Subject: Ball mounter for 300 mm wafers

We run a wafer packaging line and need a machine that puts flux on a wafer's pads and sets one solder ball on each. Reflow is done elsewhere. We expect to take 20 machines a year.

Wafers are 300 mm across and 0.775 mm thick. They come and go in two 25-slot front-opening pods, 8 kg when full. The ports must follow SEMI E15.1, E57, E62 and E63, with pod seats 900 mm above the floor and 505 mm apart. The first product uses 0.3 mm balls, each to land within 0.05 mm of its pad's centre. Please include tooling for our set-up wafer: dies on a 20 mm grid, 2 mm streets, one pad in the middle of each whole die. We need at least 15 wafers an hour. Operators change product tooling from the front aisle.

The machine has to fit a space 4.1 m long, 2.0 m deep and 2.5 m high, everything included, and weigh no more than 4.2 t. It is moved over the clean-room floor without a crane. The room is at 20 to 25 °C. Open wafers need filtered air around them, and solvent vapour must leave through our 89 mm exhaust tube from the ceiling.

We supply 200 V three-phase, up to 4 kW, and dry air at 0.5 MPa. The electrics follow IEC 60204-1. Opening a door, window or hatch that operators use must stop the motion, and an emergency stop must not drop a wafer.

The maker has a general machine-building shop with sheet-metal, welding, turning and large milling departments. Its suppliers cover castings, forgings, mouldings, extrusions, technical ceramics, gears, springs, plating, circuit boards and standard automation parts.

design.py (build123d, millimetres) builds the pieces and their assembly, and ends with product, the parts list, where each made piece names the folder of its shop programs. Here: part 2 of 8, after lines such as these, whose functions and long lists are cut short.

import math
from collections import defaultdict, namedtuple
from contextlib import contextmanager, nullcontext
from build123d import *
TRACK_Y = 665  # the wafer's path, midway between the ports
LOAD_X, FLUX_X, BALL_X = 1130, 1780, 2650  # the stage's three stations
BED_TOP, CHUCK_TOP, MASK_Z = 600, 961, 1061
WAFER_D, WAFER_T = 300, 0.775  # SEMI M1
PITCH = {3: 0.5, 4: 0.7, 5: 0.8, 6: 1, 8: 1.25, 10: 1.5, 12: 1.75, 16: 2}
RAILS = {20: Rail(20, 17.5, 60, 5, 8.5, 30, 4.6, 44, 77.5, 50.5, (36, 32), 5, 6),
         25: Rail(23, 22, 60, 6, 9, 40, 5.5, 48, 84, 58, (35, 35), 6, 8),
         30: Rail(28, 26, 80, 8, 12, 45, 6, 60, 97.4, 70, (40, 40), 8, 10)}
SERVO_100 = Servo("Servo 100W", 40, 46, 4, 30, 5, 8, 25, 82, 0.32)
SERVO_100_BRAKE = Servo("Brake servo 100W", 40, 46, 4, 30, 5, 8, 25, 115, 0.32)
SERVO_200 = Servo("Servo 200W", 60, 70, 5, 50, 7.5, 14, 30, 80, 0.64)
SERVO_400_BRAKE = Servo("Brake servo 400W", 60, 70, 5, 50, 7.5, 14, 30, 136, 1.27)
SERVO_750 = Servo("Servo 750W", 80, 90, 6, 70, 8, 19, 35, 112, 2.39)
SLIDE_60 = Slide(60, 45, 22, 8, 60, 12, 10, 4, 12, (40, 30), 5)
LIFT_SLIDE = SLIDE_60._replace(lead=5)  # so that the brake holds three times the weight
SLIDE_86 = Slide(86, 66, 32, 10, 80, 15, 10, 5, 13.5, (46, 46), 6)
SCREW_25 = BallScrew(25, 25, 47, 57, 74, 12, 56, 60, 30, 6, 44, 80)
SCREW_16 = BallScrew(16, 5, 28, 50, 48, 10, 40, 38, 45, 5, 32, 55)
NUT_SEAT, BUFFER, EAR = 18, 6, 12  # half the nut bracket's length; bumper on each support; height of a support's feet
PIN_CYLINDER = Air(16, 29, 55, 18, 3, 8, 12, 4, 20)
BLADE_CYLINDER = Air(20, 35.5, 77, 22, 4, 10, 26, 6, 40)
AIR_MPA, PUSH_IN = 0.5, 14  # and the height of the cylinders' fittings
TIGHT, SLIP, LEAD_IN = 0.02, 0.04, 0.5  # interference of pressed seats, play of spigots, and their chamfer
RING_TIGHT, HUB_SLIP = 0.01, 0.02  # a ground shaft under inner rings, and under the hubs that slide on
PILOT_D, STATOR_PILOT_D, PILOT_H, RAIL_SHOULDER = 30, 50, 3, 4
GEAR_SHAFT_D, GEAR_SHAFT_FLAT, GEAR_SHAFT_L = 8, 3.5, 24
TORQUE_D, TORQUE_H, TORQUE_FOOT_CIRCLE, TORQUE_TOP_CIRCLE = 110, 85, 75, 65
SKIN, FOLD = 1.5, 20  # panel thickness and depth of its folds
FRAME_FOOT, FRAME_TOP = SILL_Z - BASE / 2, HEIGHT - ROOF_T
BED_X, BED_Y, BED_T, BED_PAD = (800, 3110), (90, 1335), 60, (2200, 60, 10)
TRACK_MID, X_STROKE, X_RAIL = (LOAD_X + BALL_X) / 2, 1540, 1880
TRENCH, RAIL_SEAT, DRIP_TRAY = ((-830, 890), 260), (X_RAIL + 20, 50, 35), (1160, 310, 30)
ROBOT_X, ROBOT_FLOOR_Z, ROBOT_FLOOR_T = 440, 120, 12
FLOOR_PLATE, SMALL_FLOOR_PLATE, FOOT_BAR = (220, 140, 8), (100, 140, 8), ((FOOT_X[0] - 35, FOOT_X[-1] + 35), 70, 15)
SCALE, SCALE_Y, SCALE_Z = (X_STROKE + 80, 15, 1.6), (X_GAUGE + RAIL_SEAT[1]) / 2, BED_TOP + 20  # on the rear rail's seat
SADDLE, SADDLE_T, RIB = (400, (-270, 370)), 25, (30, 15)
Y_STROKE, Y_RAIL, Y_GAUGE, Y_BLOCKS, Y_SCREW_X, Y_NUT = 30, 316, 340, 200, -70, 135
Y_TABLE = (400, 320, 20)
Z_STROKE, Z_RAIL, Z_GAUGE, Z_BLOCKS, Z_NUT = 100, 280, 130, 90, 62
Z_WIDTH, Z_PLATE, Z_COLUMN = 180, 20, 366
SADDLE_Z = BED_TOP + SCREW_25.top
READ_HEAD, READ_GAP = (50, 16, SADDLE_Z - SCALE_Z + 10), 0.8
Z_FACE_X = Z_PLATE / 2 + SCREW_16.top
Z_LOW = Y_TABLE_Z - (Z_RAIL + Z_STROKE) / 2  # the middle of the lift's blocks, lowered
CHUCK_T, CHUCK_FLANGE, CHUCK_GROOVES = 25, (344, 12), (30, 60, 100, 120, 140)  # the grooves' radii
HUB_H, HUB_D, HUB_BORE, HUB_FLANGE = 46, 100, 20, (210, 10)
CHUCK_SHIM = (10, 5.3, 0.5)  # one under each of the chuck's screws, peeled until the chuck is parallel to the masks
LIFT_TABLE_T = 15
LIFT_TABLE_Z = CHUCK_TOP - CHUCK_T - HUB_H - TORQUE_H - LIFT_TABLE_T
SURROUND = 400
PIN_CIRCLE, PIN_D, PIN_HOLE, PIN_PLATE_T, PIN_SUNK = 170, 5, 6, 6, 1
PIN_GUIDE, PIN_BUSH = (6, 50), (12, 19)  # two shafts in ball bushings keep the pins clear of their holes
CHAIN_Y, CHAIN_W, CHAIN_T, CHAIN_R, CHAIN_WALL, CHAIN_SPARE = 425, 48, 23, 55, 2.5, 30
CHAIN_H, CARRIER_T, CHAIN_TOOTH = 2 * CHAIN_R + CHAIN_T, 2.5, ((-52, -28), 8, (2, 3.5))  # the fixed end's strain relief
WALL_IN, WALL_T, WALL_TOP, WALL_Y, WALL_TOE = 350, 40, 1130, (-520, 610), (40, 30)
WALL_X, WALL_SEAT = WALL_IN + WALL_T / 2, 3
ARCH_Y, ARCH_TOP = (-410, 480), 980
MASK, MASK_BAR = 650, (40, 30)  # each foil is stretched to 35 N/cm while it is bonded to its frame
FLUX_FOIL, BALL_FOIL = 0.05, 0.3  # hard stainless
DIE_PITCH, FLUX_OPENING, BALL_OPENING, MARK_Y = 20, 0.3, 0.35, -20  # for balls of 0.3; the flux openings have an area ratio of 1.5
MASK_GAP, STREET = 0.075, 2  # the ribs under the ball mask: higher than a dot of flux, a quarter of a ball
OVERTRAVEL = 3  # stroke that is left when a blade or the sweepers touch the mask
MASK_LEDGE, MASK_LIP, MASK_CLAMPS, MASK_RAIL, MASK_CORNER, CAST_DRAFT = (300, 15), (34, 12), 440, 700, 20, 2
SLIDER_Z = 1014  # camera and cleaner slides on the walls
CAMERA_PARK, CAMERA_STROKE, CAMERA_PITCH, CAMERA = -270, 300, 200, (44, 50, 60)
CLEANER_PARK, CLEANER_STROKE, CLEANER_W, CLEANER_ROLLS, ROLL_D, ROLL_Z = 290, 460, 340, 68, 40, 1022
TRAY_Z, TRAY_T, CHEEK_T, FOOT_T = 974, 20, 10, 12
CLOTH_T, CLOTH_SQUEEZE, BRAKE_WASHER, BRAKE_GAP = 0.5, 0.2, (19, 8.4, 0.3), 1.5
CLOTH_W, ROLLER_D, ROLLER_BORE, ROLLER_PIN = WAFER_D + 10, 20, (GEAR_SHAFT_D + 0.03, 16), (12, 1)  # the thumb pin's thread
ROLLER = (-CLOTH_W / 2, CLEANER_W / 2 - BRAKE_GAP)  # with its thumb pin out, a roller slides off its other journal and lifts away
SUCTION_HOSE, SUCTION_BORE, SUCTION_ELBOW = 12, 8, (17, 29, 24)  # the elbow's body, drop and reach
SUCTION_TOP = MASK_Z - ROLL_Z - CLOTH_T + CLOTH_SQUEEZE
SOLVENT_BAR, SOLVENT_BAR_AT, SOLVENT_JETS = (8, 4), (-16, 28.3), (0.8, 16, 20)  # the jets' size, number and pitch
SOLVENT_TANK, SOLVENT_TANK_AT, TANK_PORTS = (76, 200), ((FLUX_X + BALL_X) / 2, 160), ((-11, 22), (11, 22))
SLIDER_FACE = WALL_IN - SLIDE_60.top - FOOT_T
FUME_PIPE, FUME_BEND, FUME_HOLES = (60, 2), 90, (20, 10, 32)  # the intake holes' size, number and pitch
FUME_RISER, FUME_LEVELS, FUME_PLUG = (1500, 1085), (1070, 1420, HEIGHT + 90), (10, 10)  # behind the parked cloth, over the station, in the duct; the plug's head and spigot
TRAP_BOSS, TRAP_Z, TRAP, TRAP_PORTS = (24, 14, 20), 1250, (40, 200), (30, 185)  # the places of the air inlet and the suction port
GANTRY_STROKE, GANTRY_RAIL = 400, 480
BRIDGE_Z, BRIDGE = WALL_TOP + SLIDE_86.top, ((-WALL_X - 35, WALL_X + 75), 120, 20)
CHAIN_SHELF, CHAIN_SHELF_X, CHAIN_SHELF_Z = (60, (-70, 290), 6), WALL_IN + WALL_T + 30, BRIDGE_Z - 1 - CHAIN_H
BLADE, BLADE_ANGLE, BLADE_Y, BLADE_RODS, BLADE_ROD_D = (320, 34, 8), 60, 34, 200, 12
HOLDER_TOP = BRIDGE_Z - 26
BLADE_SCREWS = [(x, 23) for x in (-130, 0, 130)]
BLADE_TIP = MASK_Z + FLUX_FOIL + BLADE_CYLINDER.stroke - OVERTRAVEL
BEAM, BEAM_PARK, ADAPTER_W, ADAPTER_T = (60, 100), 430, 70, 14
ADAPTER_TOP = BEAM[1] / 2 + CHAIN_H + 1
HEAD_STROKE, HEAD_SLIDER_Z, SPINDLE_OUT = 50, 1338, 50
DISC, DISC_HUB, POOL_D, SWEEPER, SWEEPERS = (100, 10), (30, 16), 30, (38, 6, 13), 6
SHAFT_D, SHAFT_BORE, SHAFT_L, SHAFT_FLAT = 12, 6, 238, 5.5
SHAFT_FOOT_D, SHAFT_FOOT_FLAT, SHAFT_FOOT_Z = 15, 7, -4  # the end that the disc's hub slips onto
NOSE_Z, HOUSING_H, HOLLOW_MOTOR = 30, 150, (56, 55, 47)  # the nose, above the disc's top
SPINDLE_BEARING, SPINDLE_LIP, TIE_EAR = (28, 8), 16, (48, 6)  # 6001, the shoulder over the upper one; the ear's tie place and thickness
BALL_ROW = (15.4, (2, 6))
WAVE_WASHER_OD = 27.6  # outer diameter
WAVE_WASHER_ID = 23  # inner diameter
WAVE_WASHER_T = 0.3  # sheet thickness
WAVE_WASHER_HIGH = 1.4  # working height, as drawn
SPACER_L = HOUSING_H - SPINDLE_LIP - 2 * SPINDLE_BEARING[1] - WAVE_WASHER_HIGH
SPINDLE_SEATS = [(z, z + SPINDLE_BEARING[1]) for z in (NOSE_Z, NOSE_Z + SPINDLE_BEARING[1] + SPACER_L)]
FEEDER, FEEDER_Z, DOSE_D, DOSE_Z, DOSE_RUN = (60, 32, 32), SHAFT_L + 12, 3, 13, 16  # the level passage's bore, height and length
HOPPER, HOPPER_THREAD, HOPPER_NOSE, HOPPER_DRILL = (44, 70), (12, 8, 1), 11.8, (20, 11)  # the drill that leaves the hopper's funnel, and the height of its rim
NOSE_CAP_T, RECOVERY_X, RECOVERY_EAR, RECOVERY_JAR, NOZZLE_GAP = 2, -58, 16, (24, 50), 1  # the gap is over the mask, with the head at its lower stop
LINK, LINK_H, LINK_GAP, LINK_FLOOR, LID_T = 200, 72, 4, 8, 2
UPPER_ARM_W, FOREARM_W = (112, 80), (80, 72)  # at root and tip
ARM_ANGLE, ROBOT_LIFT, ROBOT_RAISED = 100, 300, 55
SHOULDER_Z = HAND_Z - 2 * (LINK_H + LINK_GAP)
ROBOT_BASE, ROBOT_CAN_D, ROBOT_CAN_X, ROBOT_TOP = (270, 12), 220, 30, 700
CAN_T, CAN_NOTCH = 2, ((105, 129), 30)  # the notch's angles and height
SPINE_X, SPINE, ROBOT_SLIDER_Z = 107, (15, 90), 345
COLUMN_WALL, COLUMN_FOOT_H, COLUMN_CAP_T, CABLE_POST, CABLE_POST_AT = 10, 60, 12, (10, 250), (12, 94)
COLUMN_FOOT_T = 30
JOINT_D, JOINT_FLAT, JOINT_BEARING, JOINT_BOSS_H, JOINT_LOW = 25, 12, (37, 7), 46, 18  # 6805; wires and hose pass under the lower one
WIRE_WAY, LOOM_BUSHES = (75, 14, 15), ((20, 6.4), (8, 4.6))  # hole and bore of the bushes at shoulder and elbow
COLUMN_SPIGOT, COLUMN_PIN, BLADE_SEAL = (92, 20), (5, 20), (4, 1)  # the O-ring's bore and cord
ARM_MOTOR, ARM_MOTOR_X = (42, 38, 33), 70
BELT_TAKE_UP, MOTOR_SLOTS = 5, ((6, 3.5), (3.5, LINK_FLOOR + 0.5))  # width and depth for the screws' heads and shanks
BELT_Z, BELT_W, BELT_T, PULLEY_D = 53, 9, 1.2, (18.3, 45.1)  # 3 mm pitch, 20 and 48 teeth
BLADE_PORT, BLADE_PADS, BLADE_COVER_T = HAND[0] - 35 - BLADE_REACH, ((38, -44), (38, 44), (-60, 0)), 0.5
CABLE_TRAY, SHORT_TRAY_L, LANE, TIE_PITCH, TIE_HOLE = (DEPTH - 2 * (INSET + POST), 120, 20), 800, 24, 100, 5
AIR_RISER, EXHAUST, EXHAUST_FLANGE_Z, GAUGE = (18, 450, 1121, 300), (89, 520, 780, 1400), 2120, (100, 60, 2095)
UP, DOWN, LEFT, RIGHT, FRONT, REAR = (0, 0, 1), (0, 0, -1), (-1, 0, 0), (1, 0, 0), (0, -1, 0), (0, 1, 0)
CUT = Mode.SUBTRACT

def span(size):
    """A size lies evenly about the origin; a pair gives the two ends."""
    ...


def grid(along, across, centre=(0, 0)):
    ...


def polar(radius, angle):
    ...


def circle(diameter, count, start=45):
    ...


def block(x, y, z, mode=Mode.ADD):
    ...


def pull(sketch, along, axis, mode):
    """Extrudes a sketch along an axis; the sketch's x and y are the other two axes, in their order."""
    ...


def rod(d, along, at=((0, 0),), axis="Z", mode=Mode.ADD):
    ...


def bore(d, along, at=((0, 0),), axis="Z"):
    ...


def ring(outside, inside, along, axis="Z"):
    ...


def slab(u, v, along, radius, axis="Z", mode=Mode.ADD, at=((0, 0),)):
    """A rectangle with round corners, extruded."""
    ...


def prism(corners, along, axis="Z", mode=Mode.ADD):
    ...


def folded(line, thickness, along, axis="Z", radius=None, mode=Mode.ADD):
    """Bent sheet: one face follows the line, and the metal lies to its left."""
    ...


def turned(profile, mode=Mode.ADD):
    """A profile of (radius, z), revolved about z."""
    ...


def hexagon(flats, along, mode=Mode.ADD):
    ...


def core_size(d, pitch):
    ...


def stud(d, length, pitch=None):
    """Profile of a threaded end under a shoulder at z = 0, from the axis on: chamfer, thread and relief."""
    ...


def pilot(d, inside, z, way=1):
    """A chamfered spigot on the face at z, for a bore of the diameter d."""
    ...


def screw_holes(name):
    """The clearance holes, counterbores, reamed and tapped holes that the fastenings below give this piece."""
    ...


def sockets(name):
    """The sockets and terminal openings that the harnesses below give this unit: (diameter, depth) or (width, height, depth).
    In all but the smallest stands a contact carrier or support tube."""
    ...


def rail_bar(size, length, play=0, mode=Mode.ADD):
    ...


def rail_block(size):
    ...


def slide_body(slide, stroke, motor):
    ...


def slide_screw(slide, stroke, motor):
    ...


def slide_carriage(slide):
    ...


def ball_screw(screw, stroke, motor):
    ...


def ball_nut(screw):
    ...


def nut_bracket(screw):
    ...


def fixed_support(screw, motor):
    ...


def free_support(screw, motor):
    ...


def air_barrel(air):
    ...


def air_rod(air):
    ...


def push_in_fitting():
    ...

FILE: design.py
def cable_tray(length):
    """A channel along x with rows of slots, between which four bundles are tied."""
    half, high = CABLE_TRAY[1] / 2, CABLE_TRAY[2]
    folded([(-half, high), (-half, 0), (half, 0), (half, high)], SKIN, length, "X")
    rows = 2 * round(length / TIE_PITCH / 2) - 1
    slab(16, TIE_HOLE, (0, SKIN), 2, mode=CUT, at=[((i - (rows - 1) / 2) * TIE_PITCH, k * LANE) for i in range(rows) for k in range(-2, 3)])


def make_floor_plate():
    with BuildPart() as piece:
        slab(*FLOOR_PLATE[:2], (0, FLOOR_PLATE[2]), 4)
    return piece.part


def make_small_floor_plate():
    with BuildPart() as piece:
        slab(*SMALL_FLOOR_PLATE[:2], (0, SMALL_FLOOR_PLATE[2]), 4)
    return piece.part


def make_levelling_foot():  # drawn in one with its lock nut
    with BuildPart() as piece:
        turned([(0, 0), (40, 0), (40, 5), (12, 26), (8, 26), (8, 135), (0, 135)])
        hexagon(24, (26, 35))
        under = FRAME_FOOT - FOOT_BAR[2] - FLOOR_PLATE[2]
        hexagon(24, (under - 14.8, under))
    return piece.part


def make_bed():  # the stage's lift hangs through the trench
    with BuildPart() as piece:
        slab(tuple(x - TRACK_MID for x in BED_X), tuple(y - TRACK_Y for y in BED_Y), (-BED_T, 0), 20)
        slab(*TRENCH, (-BED_T, 0), 30, mode=CUT)
        walls = [(x + side - TRACK_MID, 0) for x in (FLUX_X, BALL_X) for side in span(2 * WALL_X)]
        for near, far in ((WALL_Y[0] - WALL_TOE[0], ARCH_Y[0]), (ARCH_Y[1], WALL_Y[1] + WALL_TOE[0])):  # seats that locate the walls' feet
            slab(WALL_T + 0.1, (near - 9, far + 9), (-WALL_SEAT, 0), 8, mode=CUT, at=walls)
        screw_holes("Bed")
    return piece.part


def make_rail_seat():  # machined with the bed
    with BuildPart() as piece:
        block(*RAIL_SEAT[:2], (0, RAIL_SEAT[2]))
        block(RAIL_SEAT[0], (RAILS[30].width / 2, RAIL_SEAT[1] / 2), (0, RAIL_SEAT[2] + RAIL_SHOULDER))  # the rail's datum edge
        screw_holes("Rail seat")
    return piece.part


# ---- Wafer stage ----


def make_stage_x_rail():
    with BuildPart() as piece:
        rail_bar(30, X_RAIL)
        screw_holes("Stage X rail")
    return piece.part


def make_stage_x_block():
    with BuildPart() as piece:
        rail_block(30)
        screw_holes("Stage X block")
    return piece.part


def make_stage_scale():
    with BuildPart() as piece:
        block(*SCALE[:2], (0, SCALE[2]))
    return piece.part


def make_scale_read_head():
    with BuildPart() as piece:
        slab(*READ_HEAD[:2], (-READ_HEAD[2], 0), 2)
        screw_holes("Scale read head")
    return piece.part


def make_stage_y_rail():
    with BuildPart() as piece:
        rail_bar(25, Y_RAIL)
        screw_holes("Stage Y rail")
    return piece.part


def make_stage_y_block():
    with BuildPart() as piece:
        rail_block(25)
        screw_holes("Stage Y block")
    return piece.part


def make_stage_z_rail():
    with BuildPart() as piece:
        rail_bar(25, Z_RAIL - 2)
        screw_holes("Stage Z rail")
    return piece.part


def make_stage_z_block():
    with BuildPart() as piece:
        rail_block(25)
        screw_holes("Stage Z block")
    return piece.part


def make_stage_x_screw():
    with BuildPart() as piece:
        ball_screw(SCREW_25, X_STROKE, SERVO_750)
    return piece.part


def make_stage_x_nut():
    with BuildPart() as piece:
        ball_nut(SCREW_25)
        screw_holes("Stage X nut")
    return piece.part


def make_stage_y_screw():
    with BuildPart() as piece:
        ball_screw(SCREW_16, Y_STROKE, SERVO_200)
    return piece.part


def make_stage_y_nut():
    with BuildPart() as piece:
        ball_nut(SCREW_16)
        screw_holes("Stage Y nut")
    return piece.part


def make_stage_z_screw():
    with BuildPart() as piece:
        ball_screw(SCREW_16, Z_STROKE, SERVO_400_BRAKE)
    return piece.part


def make_stage_z_nut():
    with BuildPart() as piece:
        ball_nut(SCREW_16)
        screw_holes("Stage Z nut")
    return piece.part


def make_fixed_support_25():
    with BuildPart() as piece:
        fixed_support(SCREW_25, SERVO_750)
        screw_holes("Fixed support 25")
    return piece.part


def make_fixed_support_16():
    with BuildPart() as piece:
        fixed_support(SCREW_16, SERVO_200)
        screw_holes("Fixed support 16")
    return piece.part


def make_free_support_25():
    with BuildPart() as piece:
        free_support(SCREW_25, SERVO_750)
        screw_holes("Free support 25")
    return piece.part


def make_free_support_16():
    with BuildPart() as piece:
        free_support(SCREW_16, SERVO_200)
        screw_holes("Free support 16")
    return piece.part


def make_nut_bracket_25():
    with BuildPart() as piece:
        nut_bracket(SCREW_25)
        screw_holes("Nut bracket 25")
    return piece.part


def make_nut_bracket_16():
    with BuildPart() as piece:
        nut_bracket(SCREW_16)
        screw_holes("Nut bracket 16")
    return piece.part


def make_saddle():
    with BuildPart() as piece:
        slab(*SADDLE, (0, SADDLE_T), 10)
        for x in span(Y_GAUGE):
            block((x - RIB[0] / 2, x + RIB[0] / 2), Y_RAIL, (SADDLE_T, SADDLE_T + RIB[1]))
        block(((Y_GAUGE + RAILS[25].width) / 2, (Y_GAUGE + RIB[0]) / 2), Y_RAIL, (SADDLE_T, SADDLE_T + RIB[1] + RAIL_SHOULDER))  # the master rail's datum edge
        slab((-20, Z_FACE_X + Z_PLATE + 15), Z_WIDTH + Y_STROKE + 20, (0, SADDLE_T), 12, mode=CUT)
        screw_holes("Saddle")
    return piece.part


def make_y_table():
    with BuildPart() as piece:
        slab(*Y_TABLE[:2], (0, Y_TABLE[2]), 10)
        slab(Z_PLATE + 12, Z_WIDTH + 16, (0, Y_TABLE[2]), 8, mode=CUT)
        screw_holes("Y table")
    return piece.part


def make_z_column():  # hangs under the Y table; x points down
    with BuildPart() as piece:
        block((0, Z_COLUMN), Z_WIDTH, (-Z_PLATE, 0))
        for y in span(Z_GAUGE):
            block((0, Z_RAIL), (y - RIB[0] / 2, y + RIB[0] / 2), (0, RIB[1]))
        block((0, Z_RAIL), ((Z_GAUGE + RAILS[25].width) / 2, (Z_GAUGE + RIB[0]) / 2), (0, RIB[1] + RAIL_SHOULDER))  # the master rail's datum edge
        screw_holes("Z column")
    return piece.part


def make_z_ram():
    with BuildPart() as piece:
        block((Z_LOW - LIFT_TABLE_Z, Z_NUT + NUT_SEAT), Z_WIDTH, (0, Z_PLATE))
        screw_holes("Z ram")
    return piece.part


def make_lift_table():
    with BuildPart() as piece:
        slab(TORQUE_D + 10, (-Z_WIDTH / 2, Z_WIDTH / 2 + 40), (0, LIFT_TABLE_T), 10)
        bore(STATOR_PILOT_D, (0, LIFT_TABLE_T))
        screw_holes("Lift table")
    return piece.part


def make_theta_hub():
    with BuildPart() as piece:
        rod(HUB_FLANGE[0], (0, HUB_FLANGE[1]))
        ring(HUB_D, HUB_BORE, (0, HUB_H - CHUCK_SHIM[2]))
        pilot(PILOT_D, HUB_BORE, HUB_H - CHUCK_SHIM[2])
        bore(PILOT_D, (0, PILOT_H + 0.5))
        bore(PIN_CYLINDER.rod + 2, (0, HUB_FLANGE[1]), [(-PIN_CIRCLE / 2, 0)])
        screw_holes("Theta hub")
    return piece.part


def make_chuck_shim():
    with BuildPart() as piece:
        ring(*CHUCK_SHIM[:2], (-CHUCK_SHIM[2], 0))
    return piece.part


def make_pin_cylinder_barrel():
    with BuildPart() as piece:
        air_barrel(PIN_CYLINDER)
        screw_holes("Pin cylinder barrel")
    return piece.part


def make_pin_cylinder_rod():
    with BuildPart() as piece:
        air_rod(PIN_CYLINDER)
        screw_holes("Pin cylinder rod")
    return piece.part


def make_pin_plate():
    with BuildPart() as piece:
        ring(PIN_CIRCLE + 24, PIN_CIRCLE - 30, (0, PIN_PLATE_T))
        screw_holes("Pin plate")
    return piece.part


def make_pin_guide_bush():
    with BuildPart() as piece:
        ring(PIN_BUSH[0], PIN_GUIDE[0] + HUB_SLIP, (-PIN_BUSH[1], 0))
    return piece.part


def make_pin_guide_shaft():
    with BuildPart() as piece:
        rod(PIN_GUIDE[0], (-PIN_GUIDE[1], 0))
        chamfer(piece.edges().filter_by(GeomType.CIRCLE), LEAD_IN)
    return piece.part


def make_lift_pin():  # lowered, its tip lies under the chuck's face
    with BuildPart() as piece:
        high, radius = HUB_H + CHUCK_T - PIN_CYLINDER.reach - PIN_PLATE_T - PIN_SUNK, (PIN_D - 0.2) / 2
        turned([*stud(3, 5), (radius, 0), (radius, high - 0.8), (radius - 0.8, high), (0, high)])
    return piece.part


def make_vacuum_chuck():  # hard anodised, then lapped for a 300 mm wafer (SEMI M1)
    with BuildPart() as piece:
        rod(CHUCK_FLANGE[0], (0, CHUCK_FLANGE[1]))
        rod(WAFER_D, (0, CHUCK_T))
        bore(PILOT_D, (0, PILOT_H + 0.5))
        bore(HUB_BORE, (0, 2 * PILOT_H))
        for r in CHUCK_GROOVES:
            turned([(r - 1, CHUCK_T - 0.5), (r + 1, CHUCK_T - 0.5), (r + 1, CHUCK_T), (r - 1, CHUCK_T)], CUT)
        block(2, 2 * CHUCK_GROOVES[-1], (CHUCK_T - 0.5, CHUCK_T), CUT)  # links the rings
        bore(3, (0, CHUCK_T), [(0, CHUCK_GROOVES[3])])
        bore(PIN_HOLE, (0, CHUCK_T), circle(PIN_CIRCLE, 3, 0))
        screw_holes("Vacuum chuck")
    return piece.part


def make_vacuum_fitting():
    with BuildPart() as piece:
        push_in_fitting()
    return piece.part


def make_mask_support():  # level with the wafer's face, so that the masks lie flat; wafer pocket 301
    with BuildPart() as piece:
        slab(SURROUND, SURROUND, (0, CHUCK_T - CHUCK_FLANGE[1] + WAFER_T), 30)
        bore(WAFER_D + 1, (0, CHUCK_T))
        screw_holes("Mask support")
    return piece.part


def make_wafer():
    with BuildPart() as piece:
        rod(WAFER_D, (0, WAFER_T))
        prism([(1 - WAFER_D / 2, 0), (-1 - WAFER_D / 2, 2), (-1 - WAFER_D / 2, -2)], (0, WAFER_T), mode=CUT)
    return piece.part


def drag_chain(parked):
    """Its fixed end lies at mid-stroke; the moving end stands `parked` from there, toward the bend."""
    bend, wall = parked + CHAIN_SPARE + CHAIN_H / 2, CHAIN_WALL
    folded([(0, 0), (bend, 0), (bend, CHAIN_H), (parked, CHAIN_H)], CHAIN_T, CHAIN_W, "Y", CHAIN_R - CHAIN_T / 2 - 0.5)
    folded([(0, wall), (bend - wall, wall), (bend - wall, CHAIN_H - wall), (parked, CHAIN_H - wall)], CHAIN_T - 2 * wall, 37, "Y", CHAIN_R - CHAIN_T / 2 + wall - 0.5, CUT)
    block((-30, 0), CHAIN_W, (0, wall))
    block(*CHAIN_TOOTH)


def make_stage_drag_chain():
    with BuildPart() as piece:
        drag_chain(TRACK_MID - LOAD_X)
        screw_holes("Stage drag chain")
    return piece.part


def make_chain_carrier():  # takes the drag chain's moving end
    with BuildPart() as piece:
        over, reach = BED_TOP + CHAIN_H + 1 - SADDLE_Z - SADDLE_T, CHAIN_Y + CHAIN_W / 2 - SADDLE[1][1]
        folded([(-30, 0), (0, 0), (0, over), (reach, over)], CARRIER_T, (1, 35), "X")
        screw_holes("Chain carrier")
    return piece.part


# ---- Flux and ball stations ----


def dies():
    rows = [(k + 0.5) * DIE_PITCH for k in range(-WAFER_D // DIE_PITCH, WAFER_D // DIE_PITCH)]
    return [(x, y) for x in rows for y in rows if math.hypot(abs(x) + DIE_PITCH / 2, abs(y) + DIE_PITCH / 2) < WAFER_D / 2]


def mask_foil(opening, thickness):
    """The two marks for the cameras are blackened on its underside, and don't go through."""
    slab(MASK - 10, MASK - 10, (0, thickness), 2)
    bore(opening, (0, thickness), dies())


def blade_section(low, high, inner, outer):
    """Corners in the blade's own directions (up the blade, through it), as (y, z) from its working edge."""
    (ay, az), (by, bz) = polar(1, 180 - BLADE_ANGLE), polar(1, 90 - BLADE_ANGLE)
    return [(s * ay + t * by, s * az + t * bz) for s, t in ((low, inner), (low, outer), (high, outer), (high, inner))]


def make_left_station_wall():  # bridges the stage's track
    with BuildPart() as piece:
        station_wall(1)
        screw_holes("Left station wall")
    return piece.part


def make_right_station_wall():
    with BuildPart() as piece:
        station_wall(-1)
        screw_holes("Right station wall")
    return piece.part


def station_wall(inward):
    (y0, y1), (a0, a1), (toe, step_up) = WALL_Y, ARCH_Y, WALL_TOE
    top, arch, sole = WALL_TOP - BED_TOP, ARCH_TOP - BED_TOP, -WALL_SEAT
    prism([(y0 - toe, sole), (a0, sole), (a0, arch, 40), (a1, arch, 40), (a1, sole), (y1 + toe, sole), (y1 + toe, step_up), (y1, step_up, 6),
           (y1, top), (y0, top), (y0, step_up, 6), (y0 - toe, step_up)], WALL_T, "X")
    bore(40, WALL_T, [(y0 + 55, top - 70), (y1 - 65, arch - 60)], "X")  # for slings and cables
    ledge = MASK_Z - MASK_LEDGE[1] - BED_TOP  # the mask rail stands on it; it is cut in one set-up with the soles
    slab(MASK_RAIL + 20, (ledge, MASK_Z + sum(MASK_LIP) + 1 - BED_TOP), (inward * (WALL_T / 2 - WALL_SEAT), inward * WALL_T / 2), 8, "X", CUT)


def make_mask_rail():  # the mask slides in from the front; x points to the wall
    with BuildPart() as piece:
        ledge, guide, top = MASK_LEDGE[0] - WALL_IN, MASK / 2 + 0.5 - WALL_IN, sum(MASK_LIP)
        prism([(WALL_SEAT, -MASK_LEDGE[1]), (WALL_SEAT, top), (ledge, top), (ledge, MASK_LIP[0]), (guide, MASK_LIP[0]), (guide, 0), (ledge, 0), (ledge, -MASK_LEDGE[1])], MASK_RAIL, "Y")
        screw_holes("Mask rail")
    return piece.part


def make_mask_stop():
    with BuildPart() as piece:
        rod(8, (0, 40))
    return piece.part


def make_mask_frame():  # cast, with its faces and outer edges milled
    with BuildPart() as piece:
        block(MASK, MASK, (0, MASK_BAR[1]))
        chamfer(piece.edges().group_by(Axis.Z)[-1].sort_by(Axis.Y)[-1], 2)  # lifts the plungers' pins as the mask slides in
        with BuildSketch(Plane.XY.offset(MASK_BAR[1])):
            RectangleRounded(MASK - 2 * MASK_BAR[0], MASK - 2 * MASK_BAR[0], MASK_CORNER)
        extrude(amount=-MASK_BAR[1], taper=CAST_DRAFT, mode=CUT)
    return piece.part


def make_flux_mask_foil():
    with BuildPart() as piece:
        mask_foil(FLUX_OPENING, FLUX_FOIL)
    return piece.part


def make_ball_mask_foil():
    with BuildPart() as piece:
        mask_foil(BALL_OPENING, BALL_FOIL)
    return piece.part


def make_ball_mask_ribs():  # they lie on the streets between the dies and hold the foil off the wet flux
    with BuildPart() as piece:
        with BuildSketch():
            RectangleRounded(SURROUND, SURROUND, 30)
            with Locations(*dies()):
                Rectangle(DIE_PITCH - STREET, DIE_PITCH - STREET, mode=CUT)
        extrude(amount=-MASK_GAP)
    return piece.part


def make_mask_clamp_screw():
    with BuildPart() as piece:
        turned([(0, 0), (4, 0), (4, 20), (7, 20), (7, 26), (12, 26), (12, 33), (0, 33)])
    return piece.part


def make_mask_clamp_plunger():  # its sprung pin is drawn in one with the body, pressed in by the frame
    with BuildPart() as piece:
        turned([(0, 0), (2, 0, 1), (2, 2), (4, 2), (4, 24), (0, 24)])
        hexagon(4, (20, 24), CUT)
    return piece.part


def make_slide_300_body():
    with BuildPart() as piece:
        slide_body(SLIDE_60, CAMERA_STROKE, SERVO_100)
        screw_holes("Slide 300 body")
    return piece.part


def make_slide_300_screw():
    with BuildPart() as piece:
        slide_screw(SLIDE_60, CAMERA_STROKE, SERVO_100)
    return piece.part


def make_slide_300_carriage():
    with BuildPart() as piece:
        slide_carriage(SLIDE_60)
        screw_holes("Slide 300 carriage")
    return piece.part


def make_cleaner_slide_body():
    with BuildPart() as piece:
        slide_body(SLIDE_60, CLEANER_STROKE, SERVO_100)
        screw_holes("Cleaner slide body")
    return piece.part


def make_cleaner_slide_screw():
    with BuildPart() as piece:
        slide_screw(SLIDE_60, CLEANER_STROKE, SERVO_100)
    return piece.part


def make_cleaner_slide_carriage():
    with BuildPart() as piece:
        slide_carriage(SLIDE_60)
        screw_holes("Cleaner slide carriage")
    return piece.part


def make_head_slide_body():
    with BuildPart() as piece:
        slide_body(SLIDE_60, HEAD_STROKE, SERVO_100_BRAKE)
        screw_holes("Head slide body")
    return piece.part


def make_head_slide_screw():
    with BuildPart() as piece:
        slide_screw(SLIDE_60, HEAD_STROKE, SERVO_100_BRAKE)
    return piece.part


def make_head_slide_carriage():
    with BuildPart() as piece:
        slide_carriage(SLIDE_60)
        screw_holes("Head slide carriage")
    return piece.part


def make_gantry_slide_body():
    with BuildPart() as piece:
        slide_body(SLIDE_86, GANTRY_STROKE, SERVO_200)
        screw_holes("Gantry slide body")
    return piece.part


def make_gantry_slide_screw():
    with BuildPart() as piece:
        slide_screw(SLIDE_86, GANTRY_STROKE, SERVO_200)
    return piece.part


def make_gantry_slide_carriage():
    with BuildPart() as piece:
        slide_carriage(SLIDE_86)
        screw_holes("Gantry slide carriage")
    return piece.part


def make_gantry_rail():
    with BuildPart() as piece:
        rail_bar(20, GANTRY_RAIL)
        screw_holes("Gantry rail")
    return piece.part


def make_gantry_block():
    with BuildPart() as piece:
        rail_block(20)
        screw_holes("Gantry block")
    return piece.part


def make_gantry_riser():
    with BuildPart() as piece:
        block(50, 44, (0, SLIDE_86.top - RAILS[20].top))
        screw_holes("Gantry riser")
    return piece.part


def make_chain_shelf():
    with BuildPart() as piece:
        block(*CHAIN_SHELF[:2], (-CHAIN_SHELF[2], 0))
        screw_holes("Chain shelf")
    return piece.part


def make_gantry_drag_chain():
    with BuildPart() as piece:
        drag_chain(GANTRY_STROKE / 2)
        screw_holes("Gantry drag chain")
    return piece.part


def make_slider_foot():
    with BuildPart() as piece:
        block(60, 60, (0, FOOT_T))
        screw_holes("Slider foot")
    return piece.part


def make_cleaner_foot():
    with BuildPart() as piece:
        block(60, (-30, SLIDER_Z - TRAY_Z), (0, FOOT_T))
        screw_holes("Cleaner foot")
    return piece.part


def make_camera_beam():
    with BuildPart() as piece:
        block((-SLIDER_FACE, CAMERA_PITCH / 2 + 25), 16, 60)
        screw_holes("Camera beam")
    return piece.part


def make_alignment_camera():
    with BuildPart() as piece:
        block(CAMERA[0], (0, CAMERA[1]), CAMERA[2])
        rod(26, CAMERA[2] + 14, [(0, CAMERA[1] / 2)])
        screw_holes("Alignment camera")
        sockets("Alignment camera")
    return piece.part


def make_cleaner_tray():
    with BuildPart() as piece:
        reach, tab = CLEANER_W / 2 + CHEEK_T, SLIDER_FACE - 34
        prism([(-reach, -55), (reach, -55), (SLIDER_FACE, -30), (SLIDER_FACE, 105), (tab, 105), (tab, 55, 10), (-reach, 55)], (0, TRAY_T))
        slab(SUCTION_ELBOW[0] + 3, (-12, 70), (TRAY_T - 11, TRAY_T), 8, mode=CUT)  # for the suction hose
        screw_holes("Cleaner tray")
    return piece.part


def cleaner_cheek():
    block(CHEEK_T, 110, (TRAY_Z + TRAY_T - ROLL_Z, 36))
    bore(SOLVENT_BAR[0] + 0.2, CHEEK_T, [SOLVENT_BAR_AT], "X")


def make_cleaner_cheek():
    with BuildPart() as piece:
        cleaner_cheek()
        screw_holes("Cleaner cheek")
    return piece.part


def make_cleaner_motor_cheek():
    with BuildPart() as piece:
        cleaner_cheek()
        bore(GEAR_SHAFT_D + 2, CHEEK_T, [(CLEANER_ROLLS / 2, 0)], "X")
        screw_holes("Cleaner motor cheek")
    return piece.part


def make_suction_bar():  # presses the cloth to the mask and draws the flux through it
    with BuildPart() as piece:
        block(CLEANER_W, 20, (0, SUCTION_TOP))
        fillet(piece.edges().filter_by(Axis.X).group_by(Axis.Z)[-1], 5)
        slab(CLOTH_W, 5, (SUCTION_TOP - 14, SUCTION_TOP), 2.4, mode=CUT)
        bore(SUCTION_BORE, (0, SUCTION_TOP - 14))
        with Locations((0, 0, SUCTION_TOP - 14)):
            Cone(SUCTION_BORE / 2, 0, 0.3 * SUCTION_BORE, align=(Align.CENTER, Align.CENTER, Align.MIN), mode=CUT)
        screw_holes("Suction bar")
    return piece.part


def make_suction_elbow():
    with BuildPart() as piece:
        body, drop, reach = SUCTION_ELBOW
        rod(12, (0, 8))
        rod(body - 1, (-drop, 0))
        rod(body, (-body / 2, reach), [(0, -drop)], "Y")
        bore(SUCTION_BORE, (-drop, 8))
        bore(SUCTION_BORE, (-SUCTION_BORE / 2, reach), [(0, -drop)], "Y")
    return piece.part


def make_solvent_bar():  # wets the cloth from below before it reaches the mask
    with BuildPart() as piece:
        d, count, pitch = SOLVENT_JETS
        ring(*SOLVENT_BAR, CLEANER_W + 2 * CHEEK_T, "X")
        bore(d, (0, SOLVENT_BAR[0]), [((k - (count - 1) / 2) * pitch, 0) for k in range(count)])
        screw_holes("Solvent bar")
    return piece.part


def make_solvent_tank():
    with BuildPart() as piece:
        d, high = SOLVENT_TANK
        slab(d, d + 36, (0, 4), 12)
        turned([(0, 0), (d / 2, 0), (d / 2, high, 5), (0, high)])
        rod(36, (high, high + 18), [(0, -10)])  # filler cap
        rod(10, (high, high + PUSH_IN), TANK_PORTS)
        bore(4, (high + 2, high + PUSH_IN), TANK_PORTS)
        screw_holes("Solvent tank")
    return piece.part


def fume_path():
    """The corners of the pipe's centre line, about the foot of its riser."""
    (x, y), (low, high, top) = FUME_RISER, FUME_LEVELS
    duct = EXHAUST[2] - x, EXHAUST[3] - y
    return [(FLUX_X + WALL_IN - FUME_PLUG[0] - x, 0, 0), (0, 0, 0), (0, 0, high - low), (duct[0], 0, high - low), (*duct, high - low), (*duct, top - low)]


def make_fume_pipe():  # draws the solvent's vapour from the parked cloth into the exhaust duct
    with BuildPart() as piece:
        corners = fume_path()
        with BuildLine() as path:
            FilletPolyline(*corners, radius=FUME_BEND)
        with BuildSketch(Plane(corners[0], z_dir=LEFT)):
            Circle(FUME_PIPE[0] / 2)
            Circle(FUME_PIPE[0] / 2 - FUME_PIPE[1], mode=CUT)
        sweep(path=path.line)
        screw_holes("Fume pipe")
    return piece.part


def make_fume_pipe_plug():  # shuts the pipe's end and carries it on the right wall
    with BuildPart() as piece:
        radius, spigot, (head, deep) = FUME_PIPE[0] / 2, FUME_PIPE[0] / 2 - FUME_PIPE[1] - 0.2, FUME_PLUG
        turned([(0, -head - deep), (spigot, -head - deep), (spigot, -head), (radius, -head), (radius, -LEAD_IN), (radius - LEAD_IN, 0), (0, 0)])
        screw_holes("Fume pipe plug")
    return piece.part


def make_trap_boss():
    with BuildPart() as piece:
        duct_boss(*TRAP_BOSS)
        screw_holes("Trap boss")
    return piece.part


def make_flux_trap():
    with BuildPart() as piece:
        (side, length), (air, suction) = TRAP, TRAP_PORTS
        ring(16, 12, (-10, 0))
        slab(side, side, (0, length), 4)
        rod(56, (-side / 2 - 90, -side / 2), [(0, length / 2 + 20)], "Y")  # the bowl that keeps flux and solvent
        for d, z in ((12, air), (20, suction)):
            rod(d, (-side / 2 - PUSH_IN, 0), [(0, z)], "Y")
        sockets("Flux trap")
    return piece.part


def make_solvent_fitting():
    with BuildPart() as piece:
        push_in_fitting()
    return piece.part


def make_cloth_roller():
    with BuildPart() as piece:
        rod(ROLLER_D, ROLLER, axis="X")
        chamfer(piece.edges().filter_by(GeomType.CIRCLE), LEAD_IN)
        screw_holes("Cloth roller")
    return piece.part


def make_roller_pin():  # a thumb screw whose tip is a roller's journal
    with BuildPart() as piece:
        (d, pitch), tip, shoulder = ROLLER_PIN, GEAR_SHAFT_D / 2, -CHEEK_T - (CLEANER_W - CLOTH_W) / 2
        turned([(0, shoulder - 10), (tip - LEAD_IN, shoulder - 10), (tip, shoulder - 10 + LEAD_IN), (tip, shoulder), (d / 2 - 0.7 * pitch, shoulder),
                *stud(d, CHEEK_T, pitch)[1:], (10, 0), (10, 9), (9, 10), (0, 10)])
    return piece.part


def make_roller_dowel():
    with BuildPart() as piece:
        rod(GEAR_SHAFT_D, (0, 20))
        chamfer(piece.edges().filter_by(GeomType.CIRCLE), 0.8)
    return piece.part


def make_roll_brake_washer():
    with BuildPart() as piece:
        wave_washer(*BRAKE_WASHER, BRAKE_GAP + 0.2, 2)  # drawn into the roller that it presses on
    return piece.part


def make_cloth_roll():
    with BuildPart() as piece:
        ring(ROLL_D, ROLLER_D - 0.4, CLOTH_W, "X")  # its core is a push fit
    return piece.part


def make_cloth_web():  # from roll to roll over the suction bar
    with BuildPart() as piece:
        y, z = polar(ROLL_D / 2, 58)
        half = [(6.5, SUCTION_TOP), (CLEANER_ROLLS / 2 + y, z)]
        folded([(-y, z) for y, z in half[::-1]] + half, CLOTH_T, CLOTH_W, "X", 5)
    return piece.part


def make_squeegee_bridge():
    with BuildPart() as piece:
        slab(*BRIDGE[:2], (0, BRIDGE[2]), 8)
        bore(BLADE_CYLINDER.rod + 2, (0, BRIDGE[2]), grid(0, 2 * BLADE_Y))
        for d, x in zip((21 - TIGHT, 21.4), span(BLADE_RODS)):  # one bush of each blade is pressed in, the other bonded in line with its rod
            bore(d, (0, BRIDGE[2]), [(x, BLADE_Y), (-x, -BLADE_Y)])
        slab((-125, -35), 24, (0, BRIDGE[2]), 11, mode=CUT)  # for the load cells' leads
        screw_holes("Squeegee bridge")
    return piece.part


def make_squeegee_bush():
    with BuildPart() as piece:
        ring(21, BLADE_ROD_D, (0, 30))
    return piece.part


def make_squeegee_guide_rod():
    with BuildPart() as piece:
        radius, high = (BLADE_ROD_D - 0.02) / 2, 105
        turned([*stud(8, 12), (radius, 0), (radius, high - 1), (radius - 1, high), (0, high)])
    return piece.part


def make_blade_cylinder_barrel():
    with BuildPart() as piece:
        air_barrel(BLADE_CYLINDER)
        rod(19, (-BLADE_CYLINDER.square / 2 - 15, -BLADE_CYLINDER.square / 2), [(0, 14 - BLADE_CYLINDER.body)], "Y")  # the end lock, which holds a raised blade without air
        screw_holes("Blade cylinder barrel")
    return piece.part


def make_blade_cylinder_rod():
    with BuildPart() as piece:
        air_rod(BLADE_CYLINDER)
        screw_holes("Blade cylinder rod")
    return piece.part


def make_blade_load_cell():
    with BuildPart() as piece:
        rod(20, (0, 20))
        rod(6, (-8, 28))
    return piece.part


def make_blade_holder():  # its origin is the blade's working edge
    with BuildPart() as piece:
        seat, top = blade_section(12, BLADE[1], -10, 0), HOLDER_TOP - BLADE_TIP
        shoulder = blade_section(12, BLADE[1], 0, BLADE[2])[2]
        prism([*seat[:3], shoulder, (-2, top - 22), (-2, top), (-26, top), (-26, seat[3][1])], BLADE[0], "X")
        screw_holes("Blade holder")
    return piece.part


def make_flux_blade():
    with BuildPart() as piece:
        block(BLADE[0], (0, BLADE[1]), (0, BLADE[2]))
        bore(6, (0, BLADE[2]), BLADE_SCREWS)  # room to set it level
    return piece.part


def make_blade_clamp():
    with BuildPart() as piece:
        block(BLADE[0], (12, BLADE[1] - 1), (0, 3))
        screw_holes("Blade clamp")
    return piece.part


def make_gantry_beam():
    with BuildPart() as piece:
        (x0, x1), shoulder = BRIDGE[0], WALL_X - 50
        prism([(x0, 0), (x1, 0), (x1, BRIDGE[2]), (shoulder, BRIDGE[2], 11), (shoulder, BEAM[1]), (-shoulder, BEAM[1]), (-shoulder, BRIDGE[2], 11), (x0, BRIDGE[2])], BEAM[0], "Y")
        screw_holes("Gantry beam")
    return piece.part


def make_head_adapter():
    with BuildPart() as piece:
        block(ADAPTER_W, (-35, ADAPTER_TOP), (0, ADAPTER_T))
        screw_holes("Head adapter")
    return piece.part


def make_head_chain_carrier():
    with BuildPart() as piece:
        block(ADAPTER_W, (-ADAPTER_T, SLIDE_86.top + (BEAM[0] + CHAIN_W) / 2), (0, 6))
        screw_holes("Head chain carrier")
    return piece.part


def make_spindle_housing():  # one bore takes both bearings
    with BuildPart() as piece:
        block(HOLLOW_MOTOR[0], (-HOLLOW_MOTOR[0] / 2, SPINDLE_OUT), (HOUSING_H - 30, HOUSING_H))
        block(HOLLOW_MOTOR[0], (SPINDLE_OUT - 14, SPINDLE_OUT), (HOUSING_H, FEEDER_Z - NOSE_Z))
        side, tip, under = HOLLOW_MOTOR[0] / 2, TIE_EAR[0] + 13, HOUSING_H - TIE_EAR[1]
        prism([(RECOVERY_X - 12, 0), (side, 0), (side, under, 10), (tip, under), (tip, HOUSING_H), (-side, HOUSING_H), (-side, RECOVERY_EAR, 10), (RECOVERY_X - 12, RECOVERY_EAR)], 40, "Y")
        bore(core_size(5, PITCH[5]), (0, RECOVERY_EAR), [(RECOVERY_X, 0)])
        bore(5.1, (0, 8), [(RECOVERY_X, 0)])
        bore(24, (0, HOUSING_H))
        screw_holes("Spindle housing")
    return piece.part


def make_spindle_nose_cap():  # carries the lower outer ring against the wave washer
    with BuildPart() as piece:
        slab(HOLLOW_MOTOR[0], 40, (-NOSE_CAP_T, 0), 4)
        bore(24, (-NOSE_CAP_T, 0))
        screw_holes("Spindle nose cap")
    return piece.part


def make_spindle_bearing_outer():
    with BuildPart() as piece:
        ring(SPINDLE_BEARING[0], 17.2, (0, SPINDLE_BEARING[1]))
        ring(SPINDLE_BEARING[0], *BALL_ROW)
    return piece.part


def make_spindle_bearing_inner():
    with BuildPart() as piece:
        raceway = BALL_ROW[1][0] - 0.05, BALL_ROW[1][1] + 0.05
        rod(BALL_ROW[0] - 0.1, raceway)
        for shoulder in ((0, raceway[0]), (raceway[1], SPINDLE_BEARING[1])):
            rod(17.1, shoulder)
        bore(SHAFT_D, (0, SPINDLE_BEARING[1]))
    return piece.part

def make_spindle_spacer():  # between the inner rings
    with BuildPart() as piece:
        ring(16, SHAFT_D + 1, (0, SPACER_L))
    return piece.part


def wave_washer_helper(radius, wave, count):
    turns = [math.radians(10 * i) for i in range(36)]
    return Edge.make_spline([(radius * math.cos(a), radius * math.sin(a), wave + wave * math.cos(count * a)) for a in turns], periodic=True)


def wave_washer(outside, inside, thickness, high, count):
    rims = [wave_washer_helper(d / 2, (high - thickness) / 2, count) for d in (inside, outside)]
    extrude(Face.make_surface_from_curves(*rims), amount=thickness, dir=UP)


def make_spindle_wave_washer():
    with BuildPart() as piece:
        wave_washer(WAVE_WASHER_OD, WAVE_WASHER_ID, WAVE_WASHER_T, WAVE_WASHER_HIGH, 3)
    return piece.part


def make_hollow_shaft():  # the balls fall through its polished bore
    with BuildPart() as piece:
        journal, foot = (SHAFT_D - HUB_SLIP) / 2, (SHAFT_FOOT_D - SLIP) / 2
        turned([(SHAFT_BORE / 2, SHAFT_FOOT_Z), (foot, SHAFT_FOOT_Z), (foot, NOSE_Z), (journal, NOSE_Z), (journal, SHAFT_L - LEAD_IN), (journal - LEAD_IN, SHAFT_L), (SHAFT_BORE / 2, SHAFT_L)])
        for seat in SPINDLE_SEATS:
            ring(SHAFT_D + RING_TIGHT, SHAFT_BORE, seat)
        block(SHAFT_D, (-SHAFT_D, -SHAFT_FLAT), (SHAFT_L - 14, SHAFT_L), CUT)
        block(SHAFT_D, (-SHAFT_D, -SHAFT_FOOT_FLAT), tuple(DISC_HUB[1] / 2 + z for z in span(8)), CUT)  # a notch, so that a slack set screw cannot drop the disc on the mask
    return piece.part


def make_head_motor_case():
    with BuildPart() as piece:
        slab(HOLLOW_MOTOR[0], HOLLOW_MOTOR[0], (0, HOLLOW_MOTOR[1] - 12), 4)
        bore(24.1, (0, HOLLOW_MOTOR[1]))
        screw_holes("Head motor case")
    return piece.part


def make_head_motor_rotor():
    with BuildPart() as piece:
        ring(24, SHAFT_D, (0.5, HOLLOW_MOTOR[1]))
        ring(16, SHAFT_D, (-WAVE_WASHER_HIGH, 0.5))  # bears on the upper inner ring
        screw_holes("Head motor rotor")
    return piece.part


def make_head_disc():
    with BuildPart() as piece:
        hub, top, seat = DISC_HUB[0] / 2, DISC_HUB[1], SHAFT_FOOT_D / 2
        turned([(SHAFT_BORE / 2, -DISC[1]), (DISC[0] / 2, -DISC[1]), (DISC[0] / 2, -1), (DISC[0] / 2 - 1, 0), (hub, 0, 3), (hub, top - 1), (hub - 1, top),
                (seat + LEAD_IN, top), (seat, top - LEAD_IN), (seat, SHAFT_FOOT_Z), (SHAFT_BORE / 2, SHAFT_FOOT_Z)])
        screw_holes("Head disc")
    return piece.part


def make_sweeper():
    with BuildPart() as piece:
        block((-2, SWEEPER[0] - 2), (0, SWEEPER[1]), (0, SWEEPER[2]))
    return piece.part


def make_feeder_block():  # balls heap up in the level passage and stop; a timed puff of air rolls a dose on to the feed tube
    with BuildPart() as piece:
        block(FEEDER[0], (-FEEDER[1] / 2, SPINDLE_OUT), (0, FEEDER[2]))
        bore(DOSE_D, (DOSE_Z, FEEDER[2]), [(-DOSE_RUN, 0)])
        bore(DOSE_D + 0.2, (-FEEDER[0] / 2, 0), [(0, DOSE_Z)], "X")
        bore(DOSE_D + 0.5, (0, DOSE_Z + 2))
        bore(5.1, (0, 8))
        screw_holes("Feeder block")
    return piece.part


def make_feed_tube():
    with BuildPart() as piece:
        ring(5, 4, (-30, 8))
    return piece.part


def make_dose_fitting():
    with BuildPart() as piece:
        push_in_fitting()
    return piece.part


def make_recovery_nozzle():  # sucks the leftover balls off the mask before the wafer sinks
    with BuildPart() as piece:
        ring(5, DOSE_D, (NOZZLE_GAP + OVERTRAVEL - SWEEPER[2] - DISC[1] - NOSE_Z, 8))
    return piece.part


def make_recovery_jar():
    with BuildPart() as piece:
        d, high = RECOVERY_JAR
        turned([(0, -4), (2.5, -4), (2.5, 0), (d / 2, 0), (d / 2, high, 3), (4.5, high), (4.5, high + PUSH_IN), (0, high + PUSH_IN)])
        bore(DOSE_D, (-4, high + PUSH_IN))
        bore(4, (high + 2, high + PUSH_IN))
    return piece.part


def make_ball_hopper():
    with BuildPart() as piece:
        radius, high, funnel, rim = HOPPER[0] / 2, HOPPER[1], HOPPER_DRILL[0] / 2, HOPPER_DRILL[1]
        throat = rim - (funnel - DOSE_D / 2) / math.tan(math.radians(59))
        turned([(DOSE_D / 2, -HOPPER_NOSE), (5.3, -HOPPER_NOSE), *stud(*HOPPER_THREAD)[1:], (10, 0), (radius, 22), (radius, high), (radius - 2, high), (radius - 2, 24), (funnel, rim + 2), (funnel, rim), (DOSE_D / 2, throat)])
    return piece.part


def make_hopper_lid():
    with BuildPart() as piece:
        turned([(0, -6), (19.9, -6), (19.9, 0), (23, 0), (23, 5), (0, 5)])
    return piece.part


# ---- Wafer robot and prealigner ----


def two_rounds(root, tip, length, along, mode=Mode.ADD):
    """Two circles on the x axis and the tangents between them."""
    angle = math.degrees(math.acos((root - tip) / 2 / length))
    (a, b), (c, d) = polar(root / 2, angle), polar(tip / 2, angle)
    with BuildSketch(mode=Mode.PRIVATE) as section:
        with BuildLine():
            ThreePointArc((a, b), (-root / 2, 0), (a, -b))
            Line((a, -b), (length + c, -d))
            ThreePointArc((length + c, -d), (length + tip / 2, 0), (length + c, d))
            Line((length + c, d), (a, b))
        make_face()
    pull(section.sketch, along, "Z", mode)


def arm_link(widths):
    two_rounds(*widths, LINK, (0, LINK_H - LID_T))
    two_rounds(widths[0] - 16, widths[1] - 16, LINK, (JOINT_BOSS_H, LINK_H), CUT)
    two_rounds(widths[0] - 18, widths[1] - 16, LINK - 60, (LINK_FLOOR, JOINT_BOSS_H), CUT)
    bore(JOINT_BEARING[0] - TIGHT, (JOINT_LOW, JOINT_BOSS_H), [(LINK, 0)])  # one seat for both bearings
    bore(JOINT_BEARING[0] - 4, (0, JOINT_LOW), [(LINK, 0)])
    slab((LINK - WIRE_WAY[0], LINK), WIRE_WAY[1], (0, WIRE_WAY[2]), WIRE_WAY[1] / 2 - 0.05, mode=CUT)  # the wires' way to the hollow shaft
    for width, deep in MOTOR_SLOTS:  # the motor slides in them to tension the belt
        slab(BELT_TAKE_UP + width, width, (0, deep), width / 2 - 0.05, mode=CUT, at=grid(0, ARM_MOTOR[2], (ARM_MOTOR_X, 0)))


def arm_lid(widths):
    two_rounds(*widths, LINK, (0, LID_T))
    bore(38, (0, LID_T), [(LINK, 0)])


def blade_channel(width, along, mode=Mode.ADD):
    """The fork-shaped way from the hand's vacuum port to the three suction pads."""
    (tip, side), (fork, _), half = BLADE_PADS[1], BLADE_PADS[2], width / 2
    slab((BLADE_PORT - half, fork + half), width, along, 0.45 * width, mode=mode)
    slab((fork - half, fork + half), 2 * side + width, along, 0.45 * width, mode=mode)
    slab((fork - half, tip + half), width, along, 0.45 * width, mode=mode, at=grid(0, 2 * side))


def pulley(d, shaft):
    ring(d + 5, shaft, (BELT_Z - 2, BELT_Z + BELT_W + 2))
    turned([(d / 2, BELT_Z - 1), (d, BELT_Z - 1), (d, BELT_Z + BELT_W + 1), (d / 2, BELT_Z + BELT_W + 1)], CUT)


def make_robot_base():
    with BuildPart() as piece:
        ring(ROBOT_BASE[0], 50, (0, ROBOT_BASE[1]))
        screw_holes("Robot base")
    return piece.part


def make_cable_post():  # keeps the loom clear of the column
    with BuildPart() as piece:
        d, top = CABLE_POST
        turned([*stud(6, 9), (d / 2, 0), (d / 2, top - 1), (d / 2 - 1, top), (0, top)])
    return piece.part


def make_robot_spine():
    with BuildPart() as piece:
        block((0, SPINE[0]), SPINE[1], (0, ROBOT_TOP - 8 - ROBOT_FLOOR_Z - ROBOT_BASE[1]))
        screw_holes("Robot spine")
    return piece.part


def make_lift_slide_body():
    with BuildPart() as piece:
        slide_body(LIFT_SLIDE, ROBOT_LIFT, SERVO_100_BRAKE)
        screw_holes("Lift slide body")
    return piece.part


def make_lift_slide_screw():
    with BuildPart() as piece:
        slide_screw(LIFT_SLIDE, ROBOT_LIFT, SERVO_100_BRAKE)
    return piece.part


def make_lift_slide_carriage():
    with BuildPart() as piece:
        slide_carriage(LIFT_SLIDE)
        screw_holes("Lift slide carriage")
    return piece.part


def make_robot_can():
    with BuildPart() as piece:
        ring(ROBOT_CAN_D, ROBOT_CAN_D - 2 * CAN_T, (0, ROBOT_TOP - 4 - ROBOT_FLOOR_Z - ROBOT_BASE[1]))
        prism([(0, 0), *(polar(ROBOT_CAN_D, angle) for angle in CAN_NOTCH[0])], (0, CAN_NOTCH[1]), mode=CUT)  # the cables' way in
    return piece.part


def make_robot_top():
    with BuildPart() as piece:
        rod(ROBOT_CAN_D, (-4, 0))
        rod(ROBOT_CAN_D - 4.6, (-8, -4))
        bore(TORQUE_D + 4, (-8, 0), [(-ROBOT_CAN_X, 0)])
        screw_holes("Robot top")
    return piece.part


def make_column_foot():
    with BuildPart() as piece:
        face, ledge, (x, y) = SPINE_X - SLIDE_60.top, (COLUMN_FOOT_H / 2, COLUMN_FOOT_H / 2 + 15), polar(TORQUE_D / 2, 60)
        rod(TORQUE_D, ledge)
        block((x, face), TORQUE_D, ledge, CUT)
        prism([(x, -y), (face, -25), (face, 25), (x, y)], ledge)
        bore(60, ledge)
        block((face - COLUMN_FOOT_T, face), 50, (-COLUMN_FOOT_H / 2, ledge[1]))
        screw_holes("Column foot")
    return piece.part


def make_robot_column():
    with BuildPart() as piece:
        high = SHOULDER_Z - TORQUE_H - COLUMN_CAP_T - ROBOT_SLIDER_Z - COLUMN_FOOT_H / 2 - 15
        ring(TORQUE_D, TORQUE_D - 2 * COLUMN_WALL, (0, high))
        bore(COLUMN_SPIGOT[0], (high - COLUMN_SPIGOT[1] - 1, high))
        screw_holes("Robot column")
    return piece.part


def make_column_cap():
    with BuildPart() as piece:
        inside, spigot, low = STATOR_PILOT_D / 2, (COLUMN_SPIGOT[0] - SLIP) / 2, -COLUMN_CAP_T - COLUMN_SPIGOT[1]
        turned([(inside, 0), (TORQUE_D / 2, 0), (TORQUE_D / 2, -COLUMN_CAP_T), (spigot, -COLUMN_CAP_T), (spigot, low + 1), (spigot - 1, low), (inside, low)])
        screw_holes("Column cap")
    return piece.part


def make_column_pin():
    with BuildPart() as piece:
        ring(COLUMN_PIN[0], 3, (0, COLUMN_PIN[1]))
    return piece.part


def make_upper_arm():
    with BuildPart() as piece:
        arm_link(UPPER_ARM_W)
        bore(LOOM_BUSHES[0][0], (0, LINK_FLOOR))
        screw_holes("Upper arm")
    return piece.part


def make_forearm():
    with BuildPart() as piece:
        arm_link(FOREARM_W)
        bore(LOOM_BUSHES[1][0], (0, LINK_FLOOR))
        screw_holes("Forearm")
    return piece.part


def make_upper_arm_lid():
    with BuildPart() as piece:
        arm_lid(UPPER_ARM_W)
        screw_holes("Upper arm lid")
    return piece.part


def make_forearm_lid():
    with BuildPart() as piece:
        arm_lid(FOREARM_W)
        screw_holes("Forearm lid")
    return piece.part
